We sell construction kits to schools, and clubs now ask for robots that pupils can build and set against each other.
We need a wired four-wheeled fighter robot, supplied as a kit, with a powered striker at the front.

1. Volume is 10,000 kits a year. Factory cost is to stay under 12 euros, without hand controller and packaging.
2. It plugs into our hand controller: a six-core cable with a 6P6C modular plug, 6 V, 1.5 A in all, and three spring-centred reversing switches. Letting go must cut the power.
3. It drives forwards and backwards and turns on the spot. Top speed is 0.15 to 0.3 m/s on a classroom floor.
4. It pushes an opponent with at least 1.8 N where the tyres grip with a friction of 1. The wheels should slip before the drive motors pass their rating.
5. It gathers an opponent through a front opening at least 90 mm wide. A table-tennis ball (40 mm, 3 g) must be able to roll in from the side and be struck away.
6. It takes 50 N from a child's hand anywhere on its top, and a wheel or striker held still under power.
7. It fits a space of 250 x 150 x 100 mm, wiring included and cable unplugged, and weighs no more than 250 g.
8. Pupils can see the wheels' gearing turn, but no gap there may exceed 5 mm. The toy must pass EN 71-1 for ages eight and up.
9. It bolts together with our other kits: M3 screws on a 10 mm grid. Pupils build it with a screwdriver, and motors and gears can be reached again without breaking anything.

# The design

## What the ball, the hand and the cable fix

The ball sets the height. It is 40 mm tall and must roll under whatever gathers the opponent, so the guides' undersides lie 42 mm above the floor. With 4 mm guides and a 2 mm deck on them, the deck's top is at 48 mm.

Six cores and three reversing switches feed three motors and no more. One is the striker's, so two must both drive and steer.

The load cases are 50 N anywhere on the top, a wheel held against a stalled motor, and a shove at the tyres' limit. At an estimated 215 g the robot weighs 2.1 N. With a friction of 1, each side's wheels slip at 2.1 / 2 x 0.021 m = 0.022 N m.

## Driving and turning with two motors

| Choice | Taken | Alternative | Why it loses |
|---|---|---|---|
| Steering | each side driven alone | steered front axle | at 30 degrees of lock it turns about a point 64 / tan 30 = 111 mm away, not on the spot |
| Driven wheels | all four | front pair only | boom and guides make it nose-heavy, yet the front pair carries only about 52/64 of 2.1 N: 1.71 N of push |
| Reduction | three stages, 58.3:1 | two stages, 16.2:1 | 0.76 m/s, and 0.009 N m at the motor's rating |
| Striker | blade on the motor's shaft | geared swinging arm | another gear train, against the cost aim |

The wheels are 42 mm across, on a 64 mm wheelbase and a track of 115 mm. In a turn they push 57 mm from the centre line and scrub about 32 mm from the middle, so the push wins.

All three motors are one size 130 type: 6 V, 6,000 rpm, 12 ohm. Behind the board's resistors they reach 5,570 rpm unloaded, and the wheels turn at 5,570 / 58.3 = 96 rpm, or 0.21 m/s. The motor's rated 0.7 mN m gives 0.0007 x 58.3 x 0.9³ = 0.030 N m a side, above the 0.022 at which the tyres slip.

## One gearbox for two wheels

Each motor stands across the robot, midway between its two axles, and drives a train each way. The centre distances of 11, 11.5 and 11.5 mm add up to 34 mm, just enough to span the 33.7 mm from motor to axle. With the motors facing outwards, their shafts' tails are 2 mm apart in the middle.

The right gearbox is the left one turned round, so one pair of shell moulds serves both sides. That serves the cost aim.

If one wheel is held, it gets the whole stall torque of 0.077 N m. On the output gear's 9 mm pitch radius that is 8.5 N on a tooth, so this gear is 4.2 mm wide, against 1.8 mm for the faster wheels. Its rim stands out below the case, where pupils see it turn. The gaps round it are about 1 mm.

## Room for guides and striker

The guides' screws are 60 mm apart. One grid row further out, a 10 mm strip would reach 45 mm from the centre line and meet the skirt's inside at 44.5. Each guide is therefore splayed by 13 degrees, which opens the tips to about 100 mm inside. A fence and a lug under the deck hold that angle, since one screw alone would let the guide swing.

The blade is 30 mm long and sweeps a radius of 24 mm. It needs the width that the guides reach far forward, so its motor lies on a boom, 90 mm ahead of the deck's front screws. There it passes the right guide by 4.3 mm. Its circle comes down to 19 mm above the floor, well below the ball's top.

The boom hangs from an L-shaped block with two deck screws. A 2.1 N sideways shove at the boom's tip, 127 mm from the corner screw, is 0.27 N m, or 27 N at each of two screws 10 mm apart. A single screw would have little but friction against it.

## What each piece is made of

At 10,000 a year moulds pay for themselves, and the steel pieces suit strip and wire tools.

| Pieces | Material | Process | What it asks of the shape |
|---|---|---|---|
| Chassis, boom, block, gearbox shells | ABS | injection moulding | even walls, draft, side cores for cross holes |
| Guides, paddle, wheel hubs | PP, which bends before it breaks | injection moulding | cored undersides, thin blade |
| Gears, pinions, bushes | acetal | injection moulding | teeth and bore in one mould half |
| Tyres | TPE | injection moulding | ribs along the pull |
| Axles | steel 23MnB4 | cold heading, rolling, hardening and tempering, zinc plating | round steps, square end |
| Motor strap | galvanised steel, 0.5 mm | stamping | one width, plain bends |
| Junction board | FR4 | etching, drilling | copper below only |

Motors, gear pins (2 x 13.8 mm needle rollers), screws, nuts, jack, plugs and headers are bought. Eight of the fourteen M3 screws are one length, 20 mm.

## Motors that are held still

The board passes each pair of cores through a resettable fuse of 2 ohm and a resistor of 6.8 ohm. With about 1.1 ohm in cells and cable, a stalled motor draws 6 / 21.9 = 0.27 A, which holds its winding to 0.27² x 12 = 0.9 W. Behind the fuse alone, a drive on tired cells could stay just under the 0.37 A by which the fuse trips, with up to 0.37² x 12 = 1.6 W in its winding. All three stalled draw 0.82 A, within the controller's 1.5 A. Reversed together at full speed, they add their own voltage to the supply's and draw up to (2 x 11.1 + 9.6) / 21.9 = 1.45 A for a moment.

Resistor, fuse and cable together also halve the torque on a held wheel, to 0.0018 x 58.3 x 0.9³ = 0.077 N m. At the 0.15 N m of a motor on the full 6 V, the hub's square socket would work close to the yield of PP.

They cost some speed. Unloaded, at 0.04 A, 6 - 0.04 x 21.9 = 5.1 V is left to turn the motor, against 5.5 V without cable, fuse and resistor. With the tyres slipping, at 0.1 A, it is 3.8 V, for about 0.16 m/s.

The leads rise from their plugs in loose loops, drop behind the deck and run forward beneath it. The striker's terminals are at its left end, away from the blade.

## Building it and getting back in

The guides go on first, then the boom with motor, strap and block already on it. Each gearbox takes its motor from behind and its gears from the open side, and is closed with three tapping screws and bolted inside its skirt. The wheels snap on after both gearboxes, because they cover those bolts. The board and its plugs finish the job.

Plain nuts on the strap and under the board would have to be held while their screws turn. The strap's nuts therefore sit in hexagonal seats under the boom, with 8 mm screws from above, and short ribs under the deck hold the board's nuts by two flats. A nut is at least 6.0 mm across its corners, and can't turn in a seat at most 5.8 mm wide. Pressing and soldering are beyond a screwdriver, so the factory does them before packing: pinions, bushes, output gears and tyres come pressed on, and leads and board soldered.

For service, the wheels pull off by hand, at an estimated 35 N. Two screws and a lead plug then free a gearbox, and its motor is released by lifting one hook.

## Check against the brief

| Need | Verdict |
|---|---|
| 1 Cost | not costed, and to be costed with the guard against the 12 euros before release; one motor type, shared shell moulds and one main screw length serve it |
| 2 Controller | plug and cut-off met: three pairs, and letting go cuts the power; 0.82 of 1.5 A with all three motors stalled, but the 1.45 A of a joint reverse is too close to pass unmeasured |
| 3 Speed, turning | speed met by calculation, within 0.15 to 0.3 m/s: 0.21 m/s unloaded and about 0.16 with the tyres slipping, the most that the floor can ask; turning to be tested |
| 4 Push | 2.1 N by calculation against 1.8, within the motors' rating; tyre grip to be tested |
| 5 Opening, ball | opening missed: about 100 mm between the guides' tips, but the boom stands in the middle and leaves (100 - 10) / 2 = 45 mm a side; just behind the tips the motor narrows the left side to 44.7 - 20.3 = 24 mm, and the blade and its guard fill the right, so gathering is to be tested with the guard on, and the buyer asked if so divided an opening will do; 2 mm over the ball, and the strike is to be tested |
| 6 Hand, stall | not shown for a hand on guides or boom, see below; deck and stall to be tested; by calculation the axles see 340 of the 640 MPa at which they yield, and a held motor's winding 0.9 W |
| 7 Size, mass | size met as drawn, within 250 x 150 x 100 mm: about 222 x 129 mm with the leads, 66 mm high at the jack and about 88 over the lead loops; 215 of 250 g is an estimate; both are without the blade's guard, to be measured and weighed with it |
| 8 Gears, safety | gaps met, about 1 mm of the 5 allowed; EN 71-1 missed as long as the blade is bare, and to be tested once it is guarded and slowed and the bare screw ends are gone |
| 9 Grid, access | met: deck, guides and boom have M3 holes 10 mm apart, and the gearboxes' bolts, 52 mm apart, sit in slots that also take 60; every nut has a seat that keeps it from turning, and pressing and soldering are done before packing |

These are the weak spots:

- **Hand load.** The deck is estimated to sag 2 mm under 50 N. With the hand over one wheel, the axle's groove sees about 340 MPa, roughly the yield of plain C10C, so the axles are of the dearer 23MnB4, hardened and tempered to yield at 640 MPa like 8.8 screws. At a guide's tip, 110 mm from its screw, 50 N makes 5.5 N m, over 200 MPa in even a solid 10 x 4 mm strip, and PP yields at about 30. The guide and the robot's nose would go down to the floor first. What guides, boom and blade then bear, and what stiffer section or prop they need, must be worked out before release.
- **Nose-heavy layout.** The centre of mass is estimated 12 mm behind the front axle and 34 mm high. A reverse harder than 12/34 = 0.35 g lifts the rear wheels, and the blade meets the floor at 11 degrees. The guard that the blade needs sits about 110 mm ahead of that centre, and each gram of it brings the centre 110 / 216 = 0.5 mm forward, so it must be light, and reversing is to be tested with it on.
- **Bare screw ends.** Two of the boom's 20 mm screws stand 8 mm out of the block's top, just ahead of the deck, where a hand can land. They must become 12 mm screws, which end flush.
- **Bare blade.** It has no guard, and its tip moves at about 10 m/s at an estimated 3,900 rpm. It is also out of balance, so it shakes the boom with about 1.3 N. I accept the shaking for a one-piece striker, subject to the safety test. The blade must get a guard open only where the ball comes in and is struck away, and be slowed, by test, until it can't hurt a finger there, which costs mass and strike. An opening for a 40 mm ball also lets in a child's hand, and blade and right guide leave only 4.3 mm between them for a wall. The guard's shape, its hold on the boom under the hand's 50 N and the blade's speed therefore have to be worked out together, on trial pieces. Neither the guard nor the lower speed is in the model below yet, and both hold up its release, as do the buyer's answer on the opening and the other points left open above.

design.py (build123d, millimetres) builds the pieces and their assembly, and ends with product, the parts list, where each made piece names the folder of its shop programs. Its other words: bodies: what moves as one, the first standing still; joins: how the copies of a body hold; joints: a tree, each at 0 in the pose drawn; flexible: thin and springy; couples: gears, screws, belts and cables; rolls: how it runs on the floor; cables: drawn only; order: each copy with the way it comes from, and how far; show: about six seconds of the product at work; along: threaded on before the wire is fixed; yearly: how many are made in a year; spec: the ratings, loads, sizes and flows of such a product; drives: what moves each axis; tools: tool points with their payload; tolerances: datums, sizes and fits that matter, by piece. Part 1 of 2:

FILE: design.py
"""Wired four-wheeled kit robot with guide strips and a striker paddle. +x is its left, -y its front."""
from math import acos, atan2, cos, degrees, hypot, pi, radians, sin, sqrt, tan

from build123d import *


PITCH = 10  # construction grid
DRAFT = 0.5
SHUT_OFF = 3  # the lean of edges along which a mould's halves shut on each other
LEAD_IN = 0.3
M3_CLEAR = 3.3
NUT_AF, NUT_T = 5.5, 2.4  # ISO 4032 M3
HEAD_D, HEAD_H = 5.6, 2.4  # ISO 7045 M3

# Chassis
DECK, DECK_T, DECK_Z, DECK_EDGE_R = 94, 2, 48, 1.2
DECK_HOLES, DECK_HOLE, DECK_OPENING = 9, 3.6, 11.5
SKIRT_H, SKIRT_T, SKIRT_R = 17, 2.5, 4
SKIRT_ROOT_R = 0.8
SLOT_Y, SLOT_L, SLOT_DOWN = 28, 7.3, 9
UNDER_DECK = DECK_Z - DECK_T
FRONT_ROW = -(DECK_HOLES - 1) * PITCH / 2
DECK_RIBS = [n * PITCH for n in (-3.5, -2.5, -1.5, 1.5, 2.5, 3.5, 4.5)]  # from skirt to skirt, between the rows of holes
DECK_RIB_T, DECK_RIB_H, DECK_RIB_LOW, DECK_RIB_RAMP = 1.2, 4.2, 2.8, 10  # lower over the gearboxes

# Twelve-hole strips: the guides are grooved, the boom is plain
CELLS, STRIP_W, STRIP_T, STRIP_HOLE = 12, 10, 4, 3.3
GROOVE_W, GROOVE_DEEP, CELL_R, CELL_EDGE_R = 1.2, 1.4, 1.3, 0.5
POCKET_W, STRIP_WEB = 7.2, 1.4
NUT_POCKET, HEAD_POCKET = 5.8, 6.2  # a guide's pocket takes a nut, the boom's a screw head
END_POCKET = 5.6  # across flats: a guide's two end pockets and the boom's two at the strap's screws are hexagons, which hold the nut against its locking patch
GUIDE_X, GUIDE_SPLAY = 3 * PITCH, 13  # the splay at the roots, kept straight to the tips, so that the paddle passes by over 4 mm
FENCE_T, FENCE_PLAY, FENCE_AHEAD = 1.5, 0.05, 7  # a fence under the deck takes each guide's root and fixes its splay
LUG_FROM, LUG_TO, LUG_T = 2.8, 5.1, 3.2  # the fence's inner stop, ahead of the screw, which a knock toward the paddle bears on
CLAMP_POCKET_W = 4.2  # between the motor's two screws the boom has thick walls, since the strap draws against it
BOOM_NOSE = 2  # the boom ends so far beyond its last cell

# Corner block
BLOCK_W, BLOCK_H, BLOCK_R, BLOCK_ARM = 8.4, 10, 1, 2 * PITCH
BLOCK_POCKET = 5.7  # across flats, for an M3 nut
CROSS_HOLE, CROSS_AT, CROSS_Z = 3.2, 1.5 * PITCH, 4.5
CORING_L, CORING_W, CORING_DEEP = 1.6, 4.4, 6.5
BLOCK_Z = UNDER_DECK - BLOCK_H

# Size 130 motor
MOTOR_D, MOTOR_FLATS, MOTOR_CORNER_R = 20.1, 15.1, 1.5
CAN_L, CAP_L, CAN_EDGE_R, CAP_EDGE_R = 20, 5, 0.9, 0.5
NOSE_D, NOSE_H, TAIL_D, TAIL_H = 6.1, 1.6, 10, 2.3
SHAFT_D, SHAFT_OUT, SHAFT_TAIL = 2, 9, 0.3
SHAFT_GRIP, GRIP_BAND = 0.06, 0.035  # pinions and paddle are so much tighter than the plain shaft, and their bores are gauged to plus or minus the band
TAB_X, TAB_W, TAB_T, TAB_H = 4.7, 2, 0.3, 1.6
TAB_Z = -CAN_L - CAP_L / 2
TABS = [(x, MOTOR_FLATS / 2, TAB_Z) for x in (-TAB_X, TAB_X)]
DENT_X, DENT_AT, DENT_L, DENT_W, DENT_DEEP = 3.5, 8.2, 6.5, 2.2, 0.7  # the two magnet stops, pressed into the can's lower flat
CAP_STEP_X, CAP_STEP_Y, CAP_STEP_DEEP = 7, 1.5, 1.2  # the cap is stepped back below its brush holders

# Motor strap and boom
STRAP_W, STRAP_T, STRAP_HOLE, STRAP_CORNER_R, STRAP_END = 10, 0.5, 4.2, 1.5, 4.5
STRAP_EDGE_R = 0.2  # its rim is brushed round on both faces, since children handle it
CROWN_R, CROWN_RISE, FOOT_R = 6, 1, 1
STRAP_SLOPE = 59  # steep enough to leave the screws' heads a flat seat
STRAP_GRIP = 0.45  # the arch is so much tighter than the can, so that the screws draw it onto both shoulders
CLAMP_SPAN, FRONT_HOLES, ARCH_HOLES, REAR_HOLES = 4 * PITCH, 2, 4, 7
BOOM_TOP = BLOCK_Z - STRAP_T
BOOM_ROOT = FRONT_ROW - PITCH
STRIKER_Y = BOOM_ROOT - (REAR_HOLES - 1) * PITCH - CLAMP_SPAN / 2
STRIKER_Z = BOOM_TOP + MOTOR_FLATS / 2
STRIKER_X = -7  # the can's front
PIP_H, PIP_PLAY = 0.6, 0.2  # two pips of the boom stand in the can's dents, so that it can neither slide nor turn

# Paddle
PADDLE_L, PADDLE_R, PADDLE_HUB, PADDLE_BLEND = 30, 24, 5, 1.5
PADDLE_T = 1.2  # thin, since the one-sided blade is out of balance by its own mass
PADDLE_TAPER, PADDLE_EDGE_R = 3.5, 0.4  # tapered on each side, so that the tip passes the right guide
PADDLE_HOLE, PADDLE_SINK, PADDLE_HOLE_R, PADDLE_HOLE_PITCH = 3, 4.6, 16, 8.5
PADDLE_GAP, PADDLE_HANG = 0.6, 38
PADDLE_BORE, PADDLE_BORE_L = SHAFT_D + 0.02, SHAFT_OUT - NOSE_H - PADDLE_GAP  # it guides the shaft up to a shoulder
PADDLE_SEAT, PADDLE_SEAT_L = SHAFT_D - SHAFT_GRIP, 2.4  # only the bore's end grips, so that a thumb pushes it on, with about 50 N
PADDLE_NECK, PADDLE_CORE = 1.3, 2.6

# Wheels
WHEEL_D, WHEEL_W, WHEELBASE = 42, 14, 64
RIBS, RIB_DEEP, RIB_LAND, RIB_ROOT = 44, 1, 0.7, 0.6
TREAD_DROP, SHOULDER_R = 1.6, 1.2
TYRE_WALL, TYRE_GRIP = 2.6, 0.7  # it is stretched over the hub by the grip
KEY_W, KEY_DEEP = 4, 1  # lugs of the tyre in notches of the hub
BEAD_W, BEAD_H = 1.6, 0.5  # a ring of the tyre that closes behind the hub's inner rim
RIM_D, SEAT_D, RIM_T = 27.5, 33, 1.5
SPOKES, SPOKE_W, SPOKE_SWEEP, SPOKE_RECESS = 5, 1.2, 24, 1.7
DISH_DEEP, DISH_R, RIM_EDGE_R, HUB_WEB, KNOB_D = 3.6, 1.2, 0.7, 1.5, 4
HUB_BOSS_D, HUB_BOSS_OUT, HUB_GAP = 6.4, 2.6, 0.7
HUB_LEAN = WHEEL_W * tan(radians(DRAFT))
AXLE_D, AXLE_L, AXLE_PLAY = 3, 32, 0.25  # pressing a bush in takes 0.05 of its play
SQUARE, SQUARE_D, SQUARE_L, SQUARE_PLAY = 2.2, 2.8, 6, 0.05  # the axle's square end drives the wheel, and passes through gear and bush
NECK_D, NECK_W, NECK_IN = 2.4, 1.3, 0.3  # a rolled groove in the axle, so far inside the hub's boss
JAW_D, JAW_BORE, JAW_SLIT = 5.2, 3.1, 1.2  # the boss is slit into two jaws that snap into the groove: about 17 N on and 35 N off
BARB_H, BARB_LAND, BARB_LEAD, BARB_BACK = 0.35, 0.3, 30, 50  # each barb reaches the groove's floor
THRUST_D, THRUST_T = 4.4, 0.8  # a collar that passes the second gear and bears on the inner bush, as the output gear does on the outer one
SHOULDER_D = 3.8  # the output gear is pressed home against it, and takes the pull on a wheel from it
GEAR_SEAT = AXLE_D - 0.05  # pressed on a knurl that adds 0.15 and is drawn plain
AXLE_Z = WHEEL_D / 2

# Gears: 8 : 36, 10 : 36, 10 : 36
MODULE, PRESSURE_ANGLE, SHIFT, BACKLASH, ROOT_RISE = 0.5, 20, 0.4, 0.08, 0.12
MOTOR_TEETH, PINION_TEETH, WHEEL_TEETH = 8, 10, 36
GEAR_FACE, GEAR_L, GEAR_STEP = 1.8, 6.7, 2.5
PINION_BORE, PINION_CAP, PINION_NOSE = SHAFT_D - SHAFT_GRIP, 0.8, 1.8  # pressed on until the shaft's end meets the cap
OUTPUT_FACE = 4.2  # one tooth bears the stalled motor when a wheel is held: 8.5 N, 19 MPa
GEAR_DISH, OUTPUT_DISH, GEAR_RIM_D, GEAR_HUB_D = 0.6, 1.2, 14, 6.6
PIN_D, PIN_L, GEAR_BORE, END_PLAY = 2, 13.8, 2.15, 0.2  # the pins are needle rollers, DIN 5402-3
FIRST_STAGE, NEXT_STAGE = WHEEL_TEETH / MOTOR_TEETH, WHEEL_TEETH / PINION_TEETH
RATIO = FIRST_STAGE * NEXT_STAGE**2

# Gearbox: X along it, Y up from the axles, Z outward from its inner face
BOX_L, BOX_W, BOX_WALL, BOX_EDGE_R, BOX_CORNER_R = 87, 14, 1.6, 0.4, 2.5
ROOT_R, NOOK_R = BOX_WALL / 2, 1  # inside corners: at the foot of walls and bosses, and upright between them
BOX_TOP, BOX_SHOULDER, SHOULDER_FROM, SHOULDER_TO = 22, 18.5, 30, 34.5  # the shoulder clears the guide's screw
BOX_BOTTOM, BULGE_FROM, BULGE_DOWN, BULGE_R = 1, 19, 5, 10
SUMP_Y = -6  # the inner shell closes in under the first and second gears
WINDOW_D, WINDOW_PLAY = 20, 0.5  # only the output gears' rims stand out of the case, with no gap for a finger
SEAM = BOX_W / 2
BEARING_D, BEARING_OUT = 6.8, 2.5
BUSH_D, BUSH_L, BUSH_GRIP, FLANGE_D, FLANGE_T = 4.8, 2.6, 0.1, 6.4, 0.8
MOTOR_Y, FIRST_DIP = 10.5, 8
FIRST_Z = 2.2
PIN_BOSS_D, PIN_GRIP, PIN_FUNNEL, PIN_FLOOR = 3.8, 0.03, 0.4, -0.9  # the pins stand in the inner shell, and funnels lead the outer one onto them
PIN_CUP_D, PIN_PLAY, SPIGOT_PLAY = 4.2, 0.08, 0.15  # the pins' bosses in the outer shell, and the play across its seats
CUP_RELIEF_D = MODULE * (WHEEL_TEETH + 2 - 2 * SHIFT) + 0.6  # those bosses are cut back round each axle, clear of the output gear's tips
SHRINK_PLAY = 0.3  # the middle spigot locates the outer shell; the other spigots and the pins sit in slots along the case, since two mouldings shrink unalike
MOTOR_SET, MOTOR_PAD_D = 1.9, 9  # the motor stands on a ring, which leaves room under it for the first pins' seats
COLLAR_L, COLLAR_T, COLLAR_GRIP = MOTOR_SET + 8, 1.4, 0.12
HOOK_W, HOOK_T, HOOK_BARB, HOOK_NOSE, HOOK_OFF = 5, 1.5, 1.1, 2.6, 0.4  # snaps behind the motor's cap, and is lifted to change it once the gearbox is off
BLADE_PAST = 0.7  # the mould's blade reaches so far past the barb's edge
HOOK_AT = -MOTOR_SET - CAN_L - CAP_L - END_PLAY
MOUNT_X, MOUNT_BOSS_D = 26, 6.4
TRAP_L, TRAP_W, TRAP_H = 9.2, 7, 2.2  # a pocket, open above, keeps each mounting nut from turning
TAPPER_D, TAPPER_L, TAPPER_HEAD, TAPPER_HEAD_H, TAPPER_PILOT = 2, 8, 3.8, 1.65, 1.5
TAPPERS = [(0, 4.6), (-39.5, 14.5), (39.5, 14.5)]
TAPPER_BOSS_D, TAPPER_CUP_D, TAPPER_SEAT, SPIGOT_D, SPIGOT_L = 4.2, 6.2, 9.6, 4, 1
SECOND_Z = FIRST_Z + GEAR_STEP
OUTPUT_Z = BOX_W - BOX_WALL - FLANGE_T - END_PLAY - OUTPUT_FACE
MOUNT_Y = DECK_Z - SLOT_DOWN - AXLE_Z
SKIRT_LEAN = (SLOT_DOWN - DECK_T) * tan(radians(DRAFT))
BOX_X = DECK / 2 - SKIRT_T + SKIRT_LEAN - BOX_W
WHEEL_AT = BOX_W + BEARING_OUT + HUB_GAP + HUB_BOSS_OUT + WHEEL_W / 2
THRUST_AT, SHOULDER_AT = BEARING_OUT + BOX_WALL + FLANGE_T + END_PLAY, BEARING_OUT + OUTPUT_Z  # from the axle's inner end, as are the next two
HUB_AT, SQUARE_AT = BOX_W + 2 * BEARING_OUT + HUB_GAP, AXLE_L - SQUARE_L
MOTOR_PINION_Z = FIRST_Z - 2 * END_PLAY
MOTOR_PINION_L = SHAFT_OUT - MOTOR_SET - MOTOR_PINION_Z + PINION_CAP

FIRST_REACH = MODULE * (MOTOR_TEETH + WHEEL_TEETH) / 2
NEXT_REACH = MODULE * (PINION_TEETH + WHEEL_TEETH) / 2
MOTOR_AT = Vector(0, MOTOR_Y)
AXLE_AT = Vector(WHEELBASE / 2, 0)
FIRST_AT = MOTOR_AT + Vector(FIRST_REACH, 0).rotate(Axis.Z, -FIRST_DIP)
SECOND_AT = FIRST_AT + ((AXLE_AT - FIRST_AT).normalized() * NEXT_REACH).rotate(Axis.Z, degrees(acos((AXLE_AT - FIRST_AT).length / 2 / NEXT_REACH)))

# Junction board, about the middle between its screws
BOARD_L, BOARD_FRONT, BOARD_BACK, BOARD_T, BOARD_HOLE = 38, 15, 4, 1.6, 3.2
BOARD_X, BOARD_Y, BOARD_SCREWS = -PITCH / 2, -FRONT_ROW, 3 * PITCH
SPACER_D, SPACER_BORE, SPACER_L = 6, 3.2, 2
BOARD_TOP = DECK_Z + SPACER_L + BOARD_T
HEADERS = [(14, -8), (0, -12), (-14, -8)]  # left drive, paddle, right drive
HEADER_PITCH, HEADER_PIN, HEADER_OUT, HEADER_TAIL, HEADER_DRILL = 2.54, 0.64, 6, 3, 1
LEAD_PLUG_W, LEAD_PLUG_L, LEAD_PLUG_H, LEAD_PLUG_EAR = 4, 5.7, 7.5, 0.8
JACK_W, JACK_L, JACK_H, JACK_Y = 12, 13, 14, -1.7
JACK_PITCH, JACK_ROWS, JACK_PIN, JACK_DRILL = 1.02, (-4.5, -2), 0.45, 0.8
JACK_PEG, JACK_PEG_X, JACK_PEG_Y = 2.4, 3, 3.5
JACK_PINS = [((n - 2.5) * JACK_PITCH, JACK_ROWS[n % 2]) for n in range(6)]
PLUG_W, PLUG_H, PLUG_L, PLUG_IN, PLUG_Z = 9.65, 6.6, 16, 10, 8.5
LATCH_W, LATCH_NECK, LATCH_T, LATCH_DROP, LATCH_LIP = 6, 3.2, 0.7, 2.4, 1.2
WIRE_D, TETHER_D = 1.3, 5

UP = (Align.CENTER, Align.CENTER, Align.MIN)
DOWN = (Align.CENTER, Align.CENTER, Align.MAX)


def both(at):
    """A place in the gearbox and its twin at the other end."""
    return [(-at.X, at.Y), (at.X, at.Y)]


def circles(places, d, z):
    with BuildSketch(Plane.XY.offset(z)) as sketch:
        with Locations(*places):
            Circle(d / 2)
    return sketch.sketch


def slots(places, d, z):
    """Seats that are d across, and longer along X by the play for shrinkage."""
    with BuildSketch(Plane.XY.offset(z)) as sketch:
        with Locations(*places):
            SlotCenterToCenter(SHRINK_PLAY, d)
    return sketch.sketch


def drafted(sketch, rise, angle=DRAFT):
    """A level sketch drawn up or down by rise, narrowing by its draft."""
    prisms = []
    for face in sketch.faces():
        with BuildPart() as prism:
            extrude(face, abs(rise), dir=(0, 0, rise))
            draft(prism.faces() - prism.faces().filter_by(Plane.XY), Plane(face.center(), z_dir=(0, 0, rise)), angle)
        prisms += prism.solids()
    return Part(prisms)


def cored(places, d, z, rise):
    """Moulded holes that are d across at their narrow end, rise away from z."""
    return drafted(circles(places, d + 2 * abs(rise) * tan(radians(DRAFT)), z), rise)


def rims(part, d, z):
    """The round edges of one diameter at one height."""
    return ShapeList(e for e in part.edges().filter_by(GeomType.CIRCLE) if abs(2 * e.radius - d) < 0.12 and abs(e.arc_center.Z - z) < 0.01 and abs(e.normal().Z) > 0.99)


def loop_at(part, place, z):
    """The edges round the boss or hole that lies at a place on a level face at z."""
    loops = [loop for face in part.faces().filter_by(Plane.XY).filter_by_position(Axis.Z, z - 0.01, z + 0.01) for loop in face.inner_wires()]
    return min(loops, key=lambda loop: (loop.bounding_box().center() - Vector(*place[:2], z)).length).edges()


def make_chassis():
    with BuildSketch(Plane.XY.offset(-DECK_T)) as skirts:
        with GridLocations(DECK - SKIRT_T, 0, 2, 1):
            Rectangle(SKIRT_T, DECK)
    with BuildPart() as chassis:
        Box(DECK, DECK, DECK_T, align=DOWN)
        add(drafted(skirts.sketch, DECK_T - SKIRT_H))
        fillet(chassis.edges().filter_by(Axis.X).group_by(Axis.Z)[0], SKIRT_R)
        fillet(chassis.edges().filter_by(Axis.Y).sort_by_distance((0, 0, -DECK_T))[:2], SKIRT_ROOT_R)
        fillet(chassis.edges().filter_by(Axis.Y).group_by(Axis.Z)[-1], DECK_EDGE_R)
        add(deck_ribs())
        add(guide_fences())
        add(board_nut_ribs())
        with BuildSketch():
            with GridLocations(PITCH, PITCH, DECK_HOLES, DECK_HOLES):
                Circle(DECK_HOLE / 2)
            Circle(DECK_OPENING / 2)
        extrude(amount=-DECK_T, mode=Mode.SUBTRACT)
        extrude(skirt_slots(), DECK, both=True, mode=Mode.SUBTRACT)
    return chassis.part


def guide_root(side):
    """A guide's screw, with X along the guide."""
    return Pos(side * GUIDE_X, FRONT_ROW) * Rot(0, 0, side * GUIDE_SPLAY - 90)


ROOT_BACK, ROOT_SIDE = (PITCH - GROOVE_W) / 2 + FENCE_PLAY, (STRIP_W + FENCE_PLAY) / 2 - STRIP_T * tan(radians(2 * DRAFT)) / 2


def deck_ribs():
    low, end = -DECK_T - DECK_RIB_LOW, DECK / 2
    with BuildSketch(Plane.XY.offset(-DECK_T)) as roots:
        with Locations(*[(0, y) for y in DECK_RIBS]):
            Rectangle(DECK - SKIRT_T, DECK_RIB_T)
    with BuildPart() as ribs:
        add(drafted(roots.sketch, -DECK_RIB_H))
        with BuildSketch(Plane.XZ):
            Polygon((BOX_X - DECK_RIB_RAMP, -DECK_T - DECK_RIB_H), (end, -DECK_T - DECK_RIB_H), (end, low), (BOX_X, low), align=None)
            mirror(about=Plane.YZ)
        extrude(amount=DECK, both=True, mode=Mode.SUBTRACT)
        with BuildSketch(Plane.XY.offset(-DECK_T)):
            with Locations(guide_root(1), guide_root(-1)):
                Rectangle(2 * ROOT_BACK + FENCE_T, 2 * ROOT_SIDE + FENCE_T)
        extrude(amount=-DECK_RIB_H, mode=Mode.SUBTRACT)
    return ribs.part


def guide_fences():
    """Behind and outside each guide's root runs a wall, and inside it stands a lug, clear of the corner block."""
    back, outside = -ROOT_BACK - FENCE_T, ROOT_SIDE + FENCE_T
    with BuildSketch() as left:
        Polygon((back, 1 - ROOT_SIDE), (-ROOT_BACK, 1 - ROOT_SIDE), (-ROOT_BACK, ROOT_SIDE), (FENCE_AHEAD, ROOT_SIDE), (FENCE_AHEAD, outside), (back, outside), align=None)
        with Locations((LUG_FROM, -ROOT_SIDE)):
            Rectangle(LUG_TO - LUG_FROM, LUG_T, align=(Align.MIN, Align.MAX))
        fillet(left.vertices(), 0.4)
    with BuildPart() as fences:
        add(drafted(Pos(0, 0, -DECK_T) * guide_root(1) * left.sketch, -DECK_RIB_LOW, 2 * DRAFT))
        mirror(about=Plane.YZ)
    return fences.part


def board_nut_ribs():
    """Short ribs between two of the deck's own, which hold the board's nuts by two flats."""
    with BuildSketch(Plane.XY.offset(-DECK_T)) as roots:
        with Locations(*[(BOARD_X + x + side * (BLOCK_POCKET + DECK_RIB_T) / 2, BOARD_Y + y) for x, y in BOARD_HOLES for side in (-1, 1)]):
            Rectangle(DECK_RIB_T, PITCH)
    return drafted(roots.sketch, -DECK_RIB_LOW)


def skirt_slots():
    with BuildSketch(Plane.YZ) as slots:
        with Locations((-SLOT_Y, -SLOT_DOWN), (SLOT_Y, -SLOT_DOWN)):
            SlotOverall(SLOT_L, M3_CLEAR)
    return slots.sketch


STRIP_CELLS = [(n * PITCH, 0) for n in range(CELLS)]


def strip_hollows(cells, length, width, floor_r):
    """The holes of some cells of a strip, each with a pocket below that cores the strip out."""
    with BuildPart() as hollows:
        with BuildSketch():
            with Locations(*cells):
                RectangleRounded(length, width, 0.8)
        extrude(amount=STRIP_T - STRIP_WEB, taper=2 * DRAFT)
        fillet(hollows.edges().group_by(Axis.Z)[-1], floor_r)
        extrude(circles(cells, STRIP_HOLE, 0), STRIP_T)
    return hollows.part


def strip_traps(cells):
    """Hexagonal pockets under some cells of a strip, which keep their nuts from turning."""
    with BuildSketch() as traps:
        with Locations(*cells):
            RegularPolygon(END_POCKET / 2, 6, major_radius=False, rotation=30)
    return drafted(traps.sketch, STRIP_T - STRIP_WEB, 2 * DRAFT)


def make_guide_strip():
    ends = [STRIP_CELLS[0], STRIP_CELLS[-1]]
    with BuildPart() as strip:
        with BuildSketch():
            with Locations(*STRIP_CELLS):
                RectangleRounded(PITCH - GROOVE_W, STRIP_W, CELL_R)
        extrude(amount=STRIP_T, taper=2 * DRAFT)
        fillet(strip.edges().group_by(Axis.Z)[-1], CELL_EDGE_R)
        with BuildSketch():
            Rectangle((CELLS - 1) * PITCH, STRIP_W, align=(Align.MIN, Align.CENTER))
        extrude(amount=STRIP_T - GROOVE_DEEP, taper=2 * DRAFT)
        add(strip_hollows(STRIP_CELLS[1:-1], NUT_POCKET, POCKET_W, 0.1), mode=Mode.SUBTRACT)
        add(strip_traps(ends), mode=Mode.SUBTRACT)
        extrude(circles(ends, STRIP_HOLE, 0), STRIP_T, mode=Mode.SUBTRACT)
    return strip.part


def make_boom_strip():
    motor = BOOM_ROOT - STRIKER_Y
    clamped = [cell for cell in STRIP_CELLS if abs(cell[0] - motor) < CLAMP_SPAN / 2]
    screwed = [cell for cell in STRIP_CELLS if abs(cell[0] - motor) == CLAMP_SPAN / 2]
    with BuildSketch(Plane.XY.offset(STRIP_T)) as pips:
        with Locations(*[(motor + x, STRIKER_X + DENT_AT) for x in (-DENT_X, DENT_X)]):
            SlotOverall(DENT_L - PIP_PLAY, DENT_W - PIP_PLAY, rotation=90)
    with BuildPart() as strip:
        with BuildSketch():
            with Locations(((CELLS - 1) * PITCH / 2 + BOOM_NOSE / 2, 0)):
                RectangleRounded(CELLS * PITCH + BOOM_NOSE, STRIP_W, CELL_R)
        extrude(amount=STRIP_T, taper=2 * DRAFT)
        fillet(strip.edges().group_by(Axis.Z)[-1], CELL_EDGE_R)
        add(strip_hollows([cell for cell in STRIP_CELLS if cell not in clamped + screwed], HEAD_POCKET, POCKET_W, 0.25), mode=Mode.SUBTRACT)
        add(strip_hollows(clamped, HEAD_POCKET, CLAMP_POCKET_W, 0.25), mode=Mode.SUBTRACT)
        add(strip_traps(screwed), mode=Mode.SUBTRACT)
        extrude(circles(screwed, STRIP_HOLE, 0), STRIP_T, mode=Mode.SUBTRACT)
        add(drafted(pips.sketch, PIP_H, 10))
    return strip.part


def block_holes():
    """Each hole of the corner block, turned so that its nut's flats face the arm's sides."""
    return [Location((0, -n * PITCH), 30) for n in range(3)] + [Location((-n * PITCH, 0)) for n in (1, 2)]


def make_corner_block():
    half, reach = BLOCK_W / 2, BLOCK_ARM + BLOCK_W / 2
    with BuildPart() as block:
        with BuildSketch() as outline:
            Polygon((half, half), (-reach, half), (-reach, -half), (-half, -half), (-half, -reach), (half, -reach), align=None)
            fillet(outline.vertices(), BLOCK_R)
        extrude(amount=BLOCK_H, taper=DRAFT)
        fillet(block.edges().group_by(Axis.Z)[-1], 0.3)
        for z, deep in ((0, NUT_T), (BLOCK_H, -NUT_T)):
            with BuildSketch(Plane.XY.offset(z), mode=Mode.PRIVATE) as pockets:
                with Locations(*block_holes()):
                    RegularPolygon(BLOCK_POCKET / 2, 6, major_radius=False)
            add(drafted(pockets.sketch, deep, 2 * DRAFT), mode=Mode.SUBTRACT)
        add(cored(block_holes(), M3_CLEAR, NUT_T, BLOCK_H - 2 * NUT_T), mode=Mode.SUBTRACT)
        with BuildSketch():  # coring
            with Locations(Location((0, -PITCH / 2), 90), Location((-PITCH / 2, 0)), Location((-1.5 * PITCH, 0))):
                RectangleRounded(CORING_L, CORING_W, 0.5)
        extrude(amount=CORING_DEEP, taper=DRAFT, mode=Mode.SUBTRACT)
        with Locations(Location((0, -CROSS_AT, CROSS_Z), (0, 90, 0))):
            Cylinder(CROSS_HOLE / 2, 2 * BLOCK_W, mode=Mode.SUBTRACT)
    return block.part


STRAP_FEET = [(1, REAR_HOLES), (-1, FRONT_HOLES)]  # the way along X, and the holes in that foot


def strap_leg(count):
    """Half the strap from its crown outward: the lengths of the crown's flat, the slope and a foot of count holes."""
    corner_z = MOTOR_FLATS / 2 - MOTOR_CORNER_R
    corner_x = sqrt((MOTOR_D / 2 - MOTOR_CORNER_R) ** 2 - corner_z**2)
    crown_z = MOTOR_FLATS / 2 + CROWN_RISE - CROWN_R
    flat = corner_x - sqrt((CROWN_R + STRAP_GRIP - MOTOR_CORNER_R) ** 2 - (corner_z - crown_z) ** 2)
    slope, radii = radians(STRAP_SLOPE), CROWN_R + FOOT_R + STRAP_T
    run = (MOTOR_FLATS + CROWN_RISE - radii * (1 - cos(slope))) / sin(slope)
    end = CLAMP_SPAN / 2 + (count - 1) * PITCH + STRAP_END
    return flat, run, end - flat - radii * sin(slope) - run * cos(slope)


def strap_layout():
    """Along the strap's middle line from the crown: its bends (place, angle, inner radius), its holes and its two ends."""
    bends, holes, ends = [], [], []
    crown, heel = (radians(STRAP_SLOPE) * (r + STRAP_T / 2) for r in (CROWN_R, FOOT_R))
    for way, count in STRAP_FEET:
        flat, run, foot = strap_leg(count)
        bends += [(way * (flat + crown / 2), -STRAP_SLOPE, CROWN_R), (way * (flat + crown + run + heel / 2), STRAP_SLOPE, FOOT_R)]
        ends.append(way * (flat + crown + run + heel + foot))
        holes += [ends[-1] - way * (STRAP_END + n * PITCH) for n in range(count)]
    clamp = holes[-1]
    holes += [clamp * (1 - 2 * n / (ARCH_HOLES + 1)) for n in range(1, ARCH_HOLES + 1)]
    return bends, sorted(holes), sorted(ends)


def make_motor_strap():
    _, holes, ends = strap_layout()
    crown = (0, MOTOR_FLATS + CROWN_RISE + STRAP_T / 2)
    with BuildLine() as middle:
        for way, count in STRAP_FEET:
            flat, run, foot = strap_leg(count)
            top = PolarLine(crown, flat, direction=(way, 0))
            shoulder = JernArc(top @ 1, top % 1, CROWN_R + STRAP_T / 2, -way * STRAP_SLOPE)
            leg = PolarLine(shoulder @ 1, run, direction=shoulder % 1)
            heel = JernArc(leg @ 1, leg % 1, FOOT_R + STRAP_T / 2, way * STRAP_SLOPE)
            PolarLine(heel @ 1, foot, direction=(way, 0))
    path = middle.wire()
    share = [(s - ends[0]) / (ends[1] - ends[0]) for s in holes]
    share = share if (path @ 0).X < 0 else [1 - s for s in share]
    with BuildPart() as strap:
        with BuildSketch(Plane.XZ):
            trace(path.edges(), STRAP_T)
        extrude(amount=STRAP_W / 2, both=True)
        corners = strap.edges().filter_by(Axis.Z).group_by(Axis.X)
        fillet(corners[0] + corners[-1], STRAP_CORNER_R)
        fillet(strap.edges().filter_by(Axis.Y).group_by(Axis.X)[0], STRAP_EDGE_R)  # runs on all round the rim
        with Locations(*[Plane.XZ * Plane(path @ s, z_dir=(path % s).rotate(Axis.Z, 90)).location for s in share]):
            Cylinder(STRAP_HOLE / 2, 3, mode=Mode.SUBTRACT)
    return strap.part


def make_paddle():
    with BuildSketch(Plane.XZ) as outline:
        Polygon((-PADDLE_HUB, 0), (PADDLE_HUB, 0), (PADDLE_R, PADDLE_TAPER), (PADDLE_R, PADDLE_L - PADDLE_TAPER), (PADDLE_HUB, PADDLE_L), (-PADDLE_HUB, PADDLE_L), align=None)
        fillet(outline.vertices().group_by(Axis.X)[-1], 1.2)
        fillet(outline.vertices().group_by(Axis.X)[1], PADDLE_HUB)
    with BuildPart() as paddle:
        with BuildSketch() as section:
            Circle(PADDLE_HUB / 2)
            Rectangle(PADDLE_R + 1, PADDLE_T, align=(Align.MIN, Align.CENTER))
            fillet(section.vertices().filter_by(lambda v: 0 < v.X < PADDLE_HUB and abs(v.Y) > 0.1), PADDLE_BLEND)
        extrude(amount=PADDLE_L)
        extrude(outline.sketch, PADDLE_HUB, both=True, mode=Mode.INTERSECT)
        fillet([edge for edge in paddle.edges() if edge.center().X > PADDLE_HUB and edge.bounding_box().size.Y < 0.01], PADDLE_EDGE_R)
        with Locations(Plane((PADDLE_HOLE_R, PADDLE_T / 2, PADDLE_L / 2), x_dir=(0, 0, 1), z_dir=(0, 1, 0))):
            with GridLocations(PADDLE_HOLE_PITCH, 0, 3, 1):
                CounterSinkHole(PADDLE_HOLE / 2, PADDLE_SINK / 2, counter_sink_angle=130)
        Cylinder(PADDLE_BORE / 2, PADDLE_BORE_L - PADDLE_SEAT_L, align=UP, mode=Mode.SUBTRACT)
        Cylinder(PADDLE_SEAT / 2, PADDLE_BORE_L, align=UP, mode=Mode.SUBTRACT)
        with Locations((0, 0, PADDLE_BORE_L)):
            Cone(PADDLE_NECK / 2, PADDLE_CORE / 2, PADDLE_L - PADDLE_BORE_L, align=UP, mode=Mode.SUBTRACT)
        chamfer(rims(paddle, PADDLE_BORE, 0), LEAD_IN)
    return paddle.part


def tyre_keys():
    with BuildSketch(Plane.XY.offset(WHEEL_W / 2 - TYRE_WALL)) as keys:
        with PolarLocations(SEAT_D / 2 - 0.7, SPOKES):
            Rectangle(2.8, KEY_W)
    return drafted(keys.sketch, -KEY_DEEP, 10)


def make_tyre():
    crown, half = WHEEL_D / 2, WHEEL_W / 2
    seat, lip, arc = (SEAT_D - TYRE_GRIP) / 2, (RIM_D - TYRE_GRIP) / 2, (half**2 + TREAD_DROP**2) / (2 * TREAD_DROP)
    flank = (pi * WHEEL_D / RIBS - RIB_LAND - RIB_ROOT) / 2
    with BuildPart() as groove:
        with BuildSketch():
            Polygon(*[(crown + rise, side * (RIB_ROOT / 2 + flank * (1 + rise / RIB_DEEP))) for rise, side in ((-RIB_DEEP, -1), (0.2, -1), (0.2, 1), (-RIB_DEEP, 1))], align=None)
        bow = Axis((crown - arc, 0, 0), (0, 1, 0))
        revolve(axis=bow, revolution_arc=32)
        mirror(about=Plane.XY)
    with BuildPart() as tyre:
        with BuildSketch(Plane.XZ) as section:
            with BuildLine():
                Polyline((crown - TREAD_DROP, half), (lip + 0.5, half), (lip, half - 0.5), (lip, half - TYRE_WALL), (seat - HUB_LEAN, half - TYRE_WALL),
                         (seat, BEAD_W - half), (seat - BEAD_H, BEAD_W - half), (seat - BEAD_H, BEAD_W / 2 - half), (seat, -half), (crown - TREAD_DROP, -half))
                ThreePointArc((crown - TREAD_DROP, -half), (crown, 0), (crown - TREAD_DROP, half))
            make_face()
            fillet(section.vertices().group_by(Axis.X)[-1], SHOULDER_R)
        revolve(axis=Axis.Z)
        with PolarLocations(0, RIBS, start_angle=180 / RIBS):
            add(groove.part, mode=Mode.SUBTRACT)
        add(tyre_keys())
    return tyre.part


def make_wheel_hub():
    half, shoulder = WHEEL_W / 2, WHEEL_W / 2 - TYRE_WALL
    web, inside = half - DISH_DEEP, RIM_D / 2 - RIM_T
    back, rim_end, boss_end = web - HUB_WEB, BEAD_W - half, -half - HUB_BOSS_OUT
    jaw_root = boss_end + SQUARE_AT - HUB_AT
    with BuildPart() as hub:
        with BuildSketch(Plane.XZ) as section:
            Polygon(
                (0, web), (inside - 0.6, web), (inside, half), (RIM_D / 2, half),
                (RIM_D / 2, shoulder), (SEAT_D / 2 - HUB_LEAN - 0.6, shoulder), (SEAT_D / 2 - HUB_LEAN, shoulder - 0.6), (SEAT_D / 2, rim_end),
                (SEAT_D / 2 - RIM_T + HUB_LEAN, rim_end), (SEAT_D / 2 - RIM_T - HUB_LEAN, back - 0.5), (SEAT_D / 2 - RIM_T - HUB_LEAN - 0.5, back),
                (HUB_BOSS_D / 2 + HUB_LEAN, back), (HUB_BOSS_D / 2, jaw_root + 1), (JAW_D / 2 + HUB_LEAN / 2, jaw_root), (JAW_D / 2, boss_end), (0, boss_end), align=None)
            fillet(section.vertices().group_by(Axis.Y)[-1], RIM_EDGE_R)
            fillet(section.vertices().sort_by_distance((inside, web))[0], DISH_R)
        revolve(axis=Axis.Z)
        with BuildSketch(Plane.XY.offset(web)):
            with PolarLocations(0, SPOKES):
                add(spoke(inside + 0.3))
        extrude(amount=DISH_DEEP - SPOKE_RECESS - 0.2)
        with Locations((0, 0, web)):
            Cone(KNOB_D / 2, KNOB_D / 2 - 0.2, DISH_DEEP - SPOKE_RECESS, align=UP)
        fillet(hub.edges().filter_by(GeomType.CIRCLE).sort_by_distance((0, 0, half))[0], 0.2)
        with Locations((0, 0, boss_end)):
            add(axle_socket(), mode=Mode.SUBTRACT)
        add(tyre_keys(), mode=Mode.SUBTRACT)
    return hub.part


def axle_socket():
    """The room in a hub's boss, from its mouth: a bore between two barbed jaws, then the square, on whose floor the axle ends."""
    jaw_l, bore, crest = SQUARE_AT - HUB_AT, JAW_BORE / 2, JAW_BORE / 2 - BARB_H
    catch = NECK_IN + NECK_W - (AXLE_D / 2 - crest) / tan(radians(BARB_BACK))
    with BuildPart() as socket:
        Cylinder(bore, jaw_l, align=UP)
        with BuildSketch(Plane.XZ):
            Polygon((bore, catch - BARB_LAND - BARB_H / tan(radians(BARB_LEAD))), (bore, catch + BARB_H / tan(radians(BARB_BACK))), (crest, catch), (crest, catch - BARB_LAND), align=None)
            mirror(about=Plane.YZ)
        extrude(amount=bore, both=True, mode=Mode.SUBTRACT)
        Cone(bore + LEAD_IN, bore, LEAD_IN, align=UP)
        with BuildSketch(Plane.XZ) as slit:
            Trapezoid(JAW_SLIT, jaw_l, 90 - DRAFT, align=(Align.CENTER, Align.MIN))
            fillet(slit.vertices().group_by(Axis.Y)[-1], 0.5)
        extrude(amount=HUB_BOSS_D / 2, both=True)
        with BuildSketch(Plane.XY.offset(jaw_l)):
            RectangleRounded(SQUARE + SQUARE_PLAY, SQUARE + SQUARE_PLAY, 0.3)
        extrude(amount=SQUARE_L)
        with Locations((0, 0, jaw_l)):
            Cone(bore, SQUARE / 2 - LEAD_IN, 0.8, align=UP)
    return socket.part


def spoke(reach):
    with BuildSketch() as sketch:
        with BuildLine():
            bow = ThreePointArc((0, 0), Vector(reach / 2, 0).rotate(Axis.Z, SPOKE_SWEEP), (reach, 0))
        SlotArc(bow, SPOKE_W)
    return sketch.sketch


def gear_outline(teeth, z=0):
    """Involute teeth, the first on +X. Pinions are shifted out and wheels in by as much; the wheels give the backlash."""
    shift, thinner, addendum = (-SHIFT, BACKLASH, 1) if teeth == WHEEL_TEETH else (SHIFT, 0, 0.9)
    pitch, slant = MODULE * teeth / 2, radians(PRESSURE_ANGLE)
    base, tip, root = pitch * cos(slant), pitch + MODULE * (addendum + shift), pitch - MODULE * (1.25 - shift)
    at_base = (MODULE * (pi / 2 + 2 * shift * tan(slant)) - thinner) / (2 * pitch) + tan(slant) - slant
    radii = [base + (tip - base) * (n / 4) ** 1.5 for n in range(5)]
    flank = [(r, degrees(at_base - tan(acos(base / r)) + acos(base / r))) for r in radii]
    foot = flank[0][1]
    with BuildSketch(Plane.XY.offset(z)) as outline:
        with BuildLine():
            for n in range(teeth):
                def at(r, angle):
                    return Vector(r, 0).rotate(Axis.Z, 360 * n / teeth + angle)
                for side in (-1, 1):
                    Spline(*[at(r, side * angle) for r, angle in flank])
                    Line(at(root + ROOT_RISE, side * foot), at(base, side * foot))
                Line(at(tip, -flank[-1][1]), at(tip, flank[-1][1]))
                ThreePointArc(at(root + ROOT_RISE, foot), at(root, 180 / teeth), at(root + ROOT_RISE, 360 / teeth - foot))
        make_face()
    return outline.sketch


def gear_dish(z, deep):
    """The ring that is cored out of a wheel's face at z, between hub and rim."""
    with BuildPart() as dish:
        with BuildSketch(Plane.XZ):
            with Locations(((GEAR_RIM_D + GEAR_HUB_D) / 4, z)):
                RectangleRounded((GEAR_RIM_D - GEAR_HUB_D) / 2, 2 * deep, 0.5)
        revolve(axis=Axis.Z)
    return dish.part


def tooth_lead(teeth, length, lead, cut):
    """A pinion's envelope, whose last lead tapers by cut, so that the next wheel finds the gaps as it comes down."""
    tip = MODULE * (teeth / 2 + 1 + SHIFT)
    with BuildPart() as envelope:
        with BuildSketch(Plane.XZ):
            Polygon((0, 0), (tip, 0), (tip, length - lead), (tip - cut, length), (0, length), align=None)
        revolve(axis=Axis.Z)
    return envelope.part


def make_motor_pinion():
    with BuildPart() as pinion:
        extrude(gear_outline(MOTOR_TEETH), MOTOR_PINION_L, dir=(0, 0, 1))
        add(tooth_lead(MOTOR_TEETH, MOTOR_PINION_L, PINION_NOSE, PINION_NOSE / 2), mode=Mode.INTERSECT)
        Cylinder(PINION_BORE / 2, MOTOR_PINION_L - PINION_CAP, align=UP, mode=Mode.SUBTRACT)
        chamfer(rims(pinion, PINION_BORE, 0), 0.2)
    return pinion.part


def make_compound_gear():
    with BuildPart() as gear:
        extrude(gear_outline(PINION_TEETH, GEAR_FACE), GEAR_L - GEAR_FACE, dir=(0, 0, 1))
        add(tooth_lead(PINION_TEETH, GEAR_L, LEAD_IN, 2 * LEAD_IN), mode=Mode.INTERSECT)
        extrude(gear_outline(WHEEL_TEETH), GEAR_FACE, dir=(0, 0, 1))
        add(gear_dish(0, GEAR_DISH), mode=Mode.SUBTRACT)
        Cylinder(GEAR_BORE / 2, GEAR_L, align=UP, mode=Mode.SUBTRACT)
        chamfer(rims(gear, GEAR_BORE, 0), LEAD_IN)
    return gear.part


def make_output_gear():
    with BuildPart() as gear:
        extrude(gear_outline(WHEEL_TEETH), OUTPUT_FACE, dir=(0, 0, 1))
        add([gear_dish(z, OUTPUT_DISH) for z in (0, OUTPUT_FACE)], mode=Mode.SUBTRACT)
        Cylinder(GEAR_SEAT / 2, OUTPUT_FACE, align=UP, mode=Mode.SUBTRACT)
        chamfer(rims(gear, GEAR_SEAT, 0), 0.2)
    return gear.part


def axle_profile():
    """Half the axle's section, from its inner end to the tip that takes the wheel, without groove and flats."""
    r, collar, shoulder, tip, back = AXLE_D / 2, THRUST_D / 2, SHOULDER_D / 2, SQUARE_D / 2, THRUST_AT + THRUST_T
    return [(0, 0), (r - LEAD_IN, 0), (r, LEAD_IN), (r, THRUST_AT), (collar, THRUST_AT), (collar, back), (shoulder, back), (shoulder, SHOULDER_AT), (r, SHOULDER_AT),
            (r, SQUARE_AT - LEAD_IN), (tip, SQUARE_AT), (tip, AXLE_L - 0.5), (tip - 0.5, AXLE_L), (0, AXLE_L)]


def make_axle():
    with BuildPart() as axle:
        with BuildSketch(Plane.XZ):
            Polygon(*axle_profile(), align=None)
            with Locations((NECK_D / 2, HUB_AT + NECK_IN)):
                Rectangle(AXLE_D, NECK_W, align=(Align.MIN, Align.MIN), mode=Mode.SUBTRACT)
        revolve(axis=Axis.Z)
        fillet(axle.edges().filter_by(GeomType.CIRCLE).group_by(SortBy.RADIUS)[-1], 0.2)
        with BuildSketch(Plane.XY.offset(SQUARE_AT)):
            Circle(AXLE_D)
            Rectangle(SQUARE, SQUARE, mode=Mode.SUBTRACT)
        extrude(amount=SQUARE_L, mode=Mode.SUBTRACT)
    return axle.part


def make_axle_bush():
    with BuildPart() as bush:
        Cylinder(FLANGE_D / 2, FLANGE_T, align=DOWN)
        Cylinder((BUSH_D + BUSH_GRIP) / 2, BUSH_L, align=UP)
        chamfer(bush.edges().group_by(Axis.Z)[-1], LEAD_IN)
        Hole((AXLE_D + AXLE_PLAY) / 2)
        chamfer(rims(bush, AXLE_D + AXLE_PLAY, -FLANGE_T), 0.2)
    return bush.part


def motor_outline(more=0, z=0):
    with BuildSketch(Plane.XY.offset(z)) as outline:
        Circle(MOTOR_D / 2 + more)
        Rectangle(2 * MOTOR_D, MOTOR_FLATS + 2 * more, mode=Mode.INTERSECT)
        fillet(outline.vertices().filter_by(lambda v: abs(v.Y) > 1), MOTOR_CORNER_R + more)
    return outline.sketch


def box_outline(z, sump=False):
    """The case from the side. With its sump, the slope of each end runs on down to a level floor."""
    end = BOX_L / 2
    top = [(end, BOX_SHOULDER), (SHOULDER_TO, BOX_SHOULDER), (SHOULDER_FROM, BOX_TOP)]
    bottom = [(BULGE_FROM, BOX_BOTTOM), (AXLE_AT.X, -BULGE_DOWN)]
    if sump:
        bottom = [(round(end - (end - AXLE_AT.X) * (BOX_BOTTOM - SUMP_Y) / (BOX_BOTTOM + BULGE_DOWN), 1), SUMP_Y)]
    half = [*bottom, (end, BOX_BOTTOM), *top]
    with BuildSketch(Plane.XY.offset(z)) as outline:
        Polygon(*half, *[(-x, y) for x, y in reversed(half)], align=None)
        for corners, radius in ((top, BOX_CORNER_R), (bottom, BULGE_R), ([(end, BOX_BOTTOM)], 1)):
            fillet([v for v in outline.vertices() if (round(abs(v.X), 2), round(v.Y, 2)) in corners], radius)
    return outline.sketch


def box_room(wall, sump=False):
    """What a wall leaves of the outline, at the seam."""
    with BuildSketch(Plane.XY.offset(SEAM)) as room:
        offset(box_outline(0, sump), -wall)
    return room.sketch


def gear_windows(rise):
    """The way of the output gears' rims through the floor, from the seam."""
    return drafted(circles(both(AXLE_AT), WINDOW_D, SEAM), rise, SHUT_OFF)


def gear_room(rise, boss_d, sump=False):
    """A shell's hollow, from the seam. It leaves the screws' bosses standing, tied to the walls beside them, and its corners are round."""
    with BuildPart() as room:
        with BuildSketch(Plane.XY.offset(SEAM), mode=Mode.PRIVATE) as plan:
            offset(box_outline(0, sump), -BOX_WALL)
            for places, d in ((MOUNTS, MOUNT_BOSS_D), (TAPPERS, boss_d)):
                with Locations(*places):
                    Circle(d / 2, mode=Mode.SUBTRACT)
            offset(amount=-NOOK_R)
            offset(amount=NOOK_R)
        add(drafted(plan.sketch, rise))
        fillet(room.edges().filter_by_position(Axis.Z, SEAM + rise - 0.01, SEAM + rise + 0.01), ROOT_R)
    return room.part


def bush_seats(z, way):
    """The seats of two axle bushes, from inside the case, and the axles' way on through the bosses."""
    with BuildPart() as seats:
        extrude(circles(both(AXLE_AT), BUSH_D, z), way * (BUSH_L + 0.1))
        add(drafted(circles(both(AXLE_AT), AXLE_D + 0.9, z), way * (BOX_WALL + BEARING_OUT), 6 * DRAFT))
    return seats.part


def hook_prism(low, high, start, end, low_lean):
    """A bar over the motor's upper flat, from low to high above it at its far end. Its sides lean for the shut-off, and it is as wide as the barb at the catch."""
    with BuildPart() as prism:
        for z in (start, end):
            width = HOOK_W + 2 * (z - HOOK_AT) * tan(radians(SHUT_OFF))
            under, over = low - (z - end) * tan(radians(low_lean)), high + (z - end) * tan(radians(DRAFT))
            with BuildSketch(Plane.XY.offset(z)):
                with Locations((0, MOTOR_Y + MOTOR_FLATS / 2 + under)):
                    Rectangle(width, over - under, align=(Align.CENTER, Align.MIN))
        loft(ruled=True)
    return prism.part


def hook_window():
    """The way of the mould's blade through the plate to the back of the barb. The hook covers its upper face, and the other three shut on the cavity."""
    return hook_prism(-HOOK_BARB - BLADE_PAST, HOOK_OFF, BOX_WALL + ROOT_R, HOOK_AT, SHUT_OFF)


def motor_hook():
    with BuildPart() as hook:
        add(hook_prism(-HOOK_BARB, HOOK_OFF + HOOK_T, 0, HOOK_AT - HOOK_NOSE, DRAFT))
        nose = hook.faces().sort_by(Axis.Z)[0]
        chamfer(nose.edges().sort_by(Axis.Y)[0], HOOK_BARB + HOOK_OFF, HOOK_NOSE - 0.5, reference=nose)
    return hook.part


MOUNTS = both(Vector(MOUNT_X, MOUNT_Y))


def nut_traps():
    with BuildSketch() as traps:
        with Locations(*[(x, y + NUT_AF / 2 - TRAP_W / 2) for x, y in MOUNTS]):
            RectangleRounded(TRAP_L, TRAP_W, 1.5)
        with Locations(*MOUNTS):
            RegularPolygon(BLOCK_POCKET / 2, 6, major_radius=False, mode=Mode.SUBTRACT)
    return drafted(traps.sketch, -TRAP_H)


def make_inner_shell():
    rise = SEAM - BOX_WALL
    with BuildPart() as shell:
        add(drafted(box_outline(SEAM, sump=True), -SEAM))
        fillet(shell.edges().group_by(Axis.Z)[0], BOX_EDGE_R)
        add(gear_room(-rise, TAPPER_BOSS_D, sump=True), mode=Mode.SUBTRACT)
        add(cored(both(AXLE_AT), FLANGE_D + 0.3, SEAM, -rise), mode=Mode.SUBTRACT)
        add(gear_windows(-WINDOW_PLAY), mode=Mode.SUBTRACT)
        add(drafted(circles(TAPPERS, SPIGOT_D, SEAM), SPIGOT_L))
        chamfer(shell.edges().group_by(Axis.Z)[-1], LEAD_IN)
        add(drafted(circles(both(AXLE_AT), BEARING_D, 0), -BEARING_OUT, 4 * DRAFT))
        add(drafted(motor_outline(COLLAR_T).moved(Location(MOTOR_AT)), -COLLAR_L))
        add(drafted(motor_outline(-COLLAR_GRIP / 2).moved(Location(MOTOR_AT)), -COLLAR_L, -DRAFT), mode=Mode.SUBTRACT)
        chamfer(shell.faces().sort_by(Axis.Z)[0].inner_wires()[0].edges(), LEAD_IN)
        add(drafted(circles([MOTOR_AT], MOTOR_PAD_D, 0), -MOTOR_SET))
        fillet(shell.edges().filter_by_position(Axis.Z, -0.01, 0.01).filter_by(lambda e: (e @ 0 - MOTOR_AT).length < MOTOR_D / 2 + 2 * COLLAR_T), ROOT_R)  # the feet of collar and ring
        for at, z in ((FIRST_AT, FIRST_Z), (SECOND_AT, SECOND_Z)):
            add(drafted(circles(both(at), PIN_BOSS_D, BOX_WALL), z - END_PLAY - BOX_WALL))
            add(drafted(circles(both(at), PIN_BOSS_D, 0), -MOTOR_SET))
            add(cored(both(at), PIN_D - PIN_GRIP, z - END_PLAY, PIN_FLOOR - z + END_PLAY), mode=Mode.SUBTRACT)
            chamfer(rims(shell, PIN_D, z - END_PLAY), 0.2)
        fillet(rims(shell, PIN_BOSS_D, BOX_WALL).sort_by_distance(MOTOR_AT)[-2:], ROOT_R)  # the second pins' tall bosses
        add(nut_traps())
        add(motor_hook())
        add(hook_window(), mode=Mode.SUBTRACT)
        extrude(circles([MOTOR_AT], NOSE_D + 0.1, -MOTOR_SET), MOTOR_SET + BOX_WALL, mode=Mode.SUBTRACT)
        add(bush_seats(BOX_WALL, -1), mode=Mode.SUBTRACT)
        add(cored(MOUNTS, M3_CLEAR, SEAM, -SEAM), mode=Mode.SUBTRACT)
        add(cored(TAPPERS, TAPPER_PILOT, SEAM + SPIGOT_L, -SEAM - SPIGOT_L), mode=Mode.SUBTRACT)
        chamfer(rims(shell, BUSH_D, BOX_WALL), LEAD_IN)
    return shell.part

def make_outer_shell():
    floor, pin_end = BOX_W - BOX_WALL, PIN_FLOOR + PIN_L + END_PLAY
    with BuildSketch(Plane.XY.offset(SEAM)) as lip:  # it closes the side of the sump
        with Locations((0, SUMP_Y)):
            Rectangle(2 * MOUNT_X, BOX_BOTTOM + BOX_WALL / 2 - SUMP_Y, align=(Align.CENTER, Align.MIN))
    with BuildPart() as shell:
        add(drafted(box_outline(SEAM), SEAM))
        fillet(shell.edges().group_by(Axis.Z)[-1], BOX_EDGE_R)
        add(drafted(lip.sketch, BOX_WALL))
        add(gear_room(floor - SEAM, TAPPER_CUP_D), mode=Mode.SUBTRACT)
        add(gear_windows(floor - SEAM), mode=Mode.SUBTRACT)
        for at, z in ((FIRST_AT, FIRST_Z), (SECOND_AT, SECOND_Z)):
            face = z + GEAR_L + END_PLAY
            add(drafted(slots(both(at), PIN_CUP_D, floor), face - floor))
            add(drafted(slots(both(at), PIN_D + PIN_PLAY, pin_end), face - pin_end, -DRAFT), mode=Mode.SUBTRACT)
            chamfer([edge for place in both(at) for edge in loop_at(shell, place, face)], PIN_FUNNEL)
        add(cored(both(AXLE_AT), CUP_RELIEF_D, SEAM, floor - SEAM), mode=Mode.SUBTRACT)
        fillet([edge for place in both(FIRST_AT) for edge in loop_at(shell, place, floor)], ROOT_R)
        add(drafted(circles(both(AXLE_AT), BEARING_D, BOX_W), BEARING_OUT, 4 * DRAFT))
        add(bush_seats(floor, 1), mode=Mode.SUBTRACT)
        add(cored(MOUNTS, M3_CLEAR, SEAM, SEAM), mode=Mode.SUBTRACT)
        for seats, places in ((circles, TAPPERS[:1]), (slots, TAPPERS[1:])):
            extrude(seats(places, TAPPER_D + 0.3, SEAM), SEAM, mode=Mode.SUBTRACT)
            extrude(seats(places, SPIGOT_D + SPIGOT_PLAY, SEAM), SPIGOT_L, mode=Mode.SUBTRACT)
        add(drafted(circles(TAPPERS, TAPPER_HEAD + 0.4, BOX_W), TAPPER_SEAT - BOX_W, 2 * DRAFT), mode=Mode.SUBTRACT)
        chamfer(rims(shell, BUSH_D, floor), LEAD_IN)
    return shell.part


def header_pins(x=0, y=0):
    return [(x, y - HEADER_PITCH / 2), (x, y + HEADER_PITCH / 2)]


BOARD_HOLES = [(-BOARD_SCREWS / 2, 0), (BOARD_SCREWS / 2, 0)]
JACK_PEGS = [(-JACK_PEG_X, JACK_PEG_Y), (JACK_PEG_X, JACK_PEG_Y)]


def make_junction_board():
    drilled = [
        (BOARD_HOLES, BOARD_HOLE),
        ([(x, y + JACK_Y) for x, y in JACK_PEGS], JACK_PEG),
        ([(x, y + JACK_Y) for x, y in JACK_PINS], JACK_DRILL),
        ([pin for at in HEADERS for pin in header_pins(*at)], HEADER_DRILL),
    ]
    with BuildPart() as board:
        with Locations((0, (BOARD_BACK - BOARD_FRONT) / 2)):
            Box(BOARD_L, BOARD_FRONT + BOARD_BACK, BOARD_T, align=UP)
        for places, d in drilled:
            extrude(circles(places, d, 0), BOARD_T, mode=Mode.SUBTRACT)
    return board.part


# Bought parts


def make_motor_can():
    with BuildPart() as can:
        extrude(motor_outline(), -CAN_L)
        fillet(can.edges().group_by(Axis.Z)[-1], CAN_EDGE_R)
        Cylinder(NOSE_D / 2, NOSE_H, align=UP)
        fillet(can.edges().group_by(Axis.Z)[-1], 0.4)
        with Locations((-MOTOR_D / 2, 0, -CAN_L), (MOTOR_D / 2, 0, -CAN_L)):
            Box(1, 2.4, 2, align=UP, mode=Mode.SUBTRACT)  # where the can is crimped onto its cap
        with BuildSketch(Plane.XZ.offset(MOTOR_FLATS / 2)):
            with Locations((-DENT_X, -DENT_AT), (DENT_X, -DENT_AT)):
                SlotOverall(DENT_L, DENT_W, rotation=90)
        extrude(amount=-DENT_DEEP, mode=Mode.SUBTRACT)
        Hole(SHAFT_D / 2 + 0.03)
    return can.part


def make_motor_cap():
    with BuildPart() as cap:
        extrude(motor_outline(z=-CAN_L), -CAP_L)
        fillet(cap.edges().group_by(Axis.Z)[0], CAP_EDGE_R)
        with Locations((0, 0, -CAN_L - CAP_L)):
            Cylinder(TAIL_D / 2, TAIL_H, align=DOWN)
        fillet(cap.edges().group_by(Axis.Z)[0], 0.8)
        with BuildSketch(Plane.XY.offset(-CAN_L - CAP_L)):
            with Locations(*[(side * (CAP_STEP_X + MOTOR_D / 2), CAP_STEP_Y - MOTOR_D / 2) for side in (-1, 1)]):
                RectangleRounded(MOTOR_D, MOTOR_D, 2)
        extrude(amount=CAP_STEP_DEEP, mode=Mode.SUBTRACT)
        with Locations((0, MOTOR_FLATS / 2, TAB_Z)):
            Box(2 * TAB_X + TAB_W + 0.4, 0.6, CAP_L - 1.8)  # brush carrier
        with Locations(*TABS):
            add(make_motor_terminal(), mode=Mode.SUBTRACT)
        Hole(SHAFT_D / 2 + 0.03)
    return cap.part


def make_motor_terminal():
    with BuildPart() as tab:
        with BuildSketch():
            SlotOverall(2 * TAB_H + TAB_W, TAB_W, rotation=90)
            with Locations((0, TAB_H)):
                Circle(TAB_W / 4, mode=Mode.SUBTRACT)  # the lead's eye
        extrude(amount=TAB_T / 2, both=True)
    return tab.part


def make_motor_shaft():
    tail = CAN_L + CAP_L + TAIL_H + SHAFT_TAIL
    with BuildPart() as shaft:
        with Locations((0, 0, -tail)):
            Cylinder(SHAFT_D / 2, tail + SHAFT_OUT, align=UP)
        chamfer(shaft.edges().filter_by(GeomType.CIRCLE), 0.2)
    return shaft.part


def pan_screw(d, length, head_d, head_h, tip_d, tip_l):
    """Pan head with a cross recess; the shank points down from the face that bears."""
    with BuildPart() as screw:
        with BuildSketch(Plane.XZ):
            with BuildLine():
                Polyline((0.28 * head_d, head_h), (0, head_h), (0, -length), (tip_d / 2, -length), (d / 2, tip_l - length), (d / 2, 0), (head_d / 2, 0), (head_d / 2, 0.42 * head_h))
                TangentArc((head_d / 2, 0.42 * head_h), (0.28 * head_d, head_h), tangent=(0, 1))
            make_face()
        revolve(axis=Axis.Z)
        for plane in (Plane.XZ, Plane.YZ):
            with BuildSketch(plane):
                Polygon((-0.28 * head_d, head_h), (-0.08 * head_d, 0.25 * head_h), (0.08 * head_d, 0.25 * head_h), (0.28 * head_d, head_h), align=None)
            extrude(amount=0.06 * head_d, both=True, mode=Mode.SUBTRACT)
    return screw.part


def make_screw(length):
    return pan_screw(3, length, HEAD_D, HEAD_H, 2.3, 0.35)


def make_tapping_screw():
    return pan_screw(TAPPER_D, TAPPER_L, TAPPER_HEAD, TAPPER_HEAD_H, 0.4, 1.6)


def make_nut():
    with BuildPart() as nut:
        Cylinder(NUT_AF / sqrt(3) + 0.02, NUT_T, align=UP)
        chamfer(nut.edges().filter_by(GeomType.CIRCLE), 0.4)
        with BuildSketch():
            RegularPolygon(NUT_AF / 2, 6, major_radius=False)
            Circle(1.5, mode=Mode.SUBTRACT)
        extrude(amount=NUT_T, mode=Mode.INTERSECT)
    return nut.part


def make_gear_pin():
    with BuildPart() as pin:
        Cylinder(PIN_D / 2, PIN_L, align=UP)
        chamfer(pin.edges().filter_by(GeomType.CIRCLE), 0.2)
    return pin.part


def make_spacer():
    with BuildPart() as spacer:
        Cylinder(SPACER_D / 2, SPACER_L, align=UP)
        chamfer(spacer.edges().filter_by(GeomType.CIRCLE), 0.2)
        Hole(SPACER_BORE / 2)
    return spacer.part
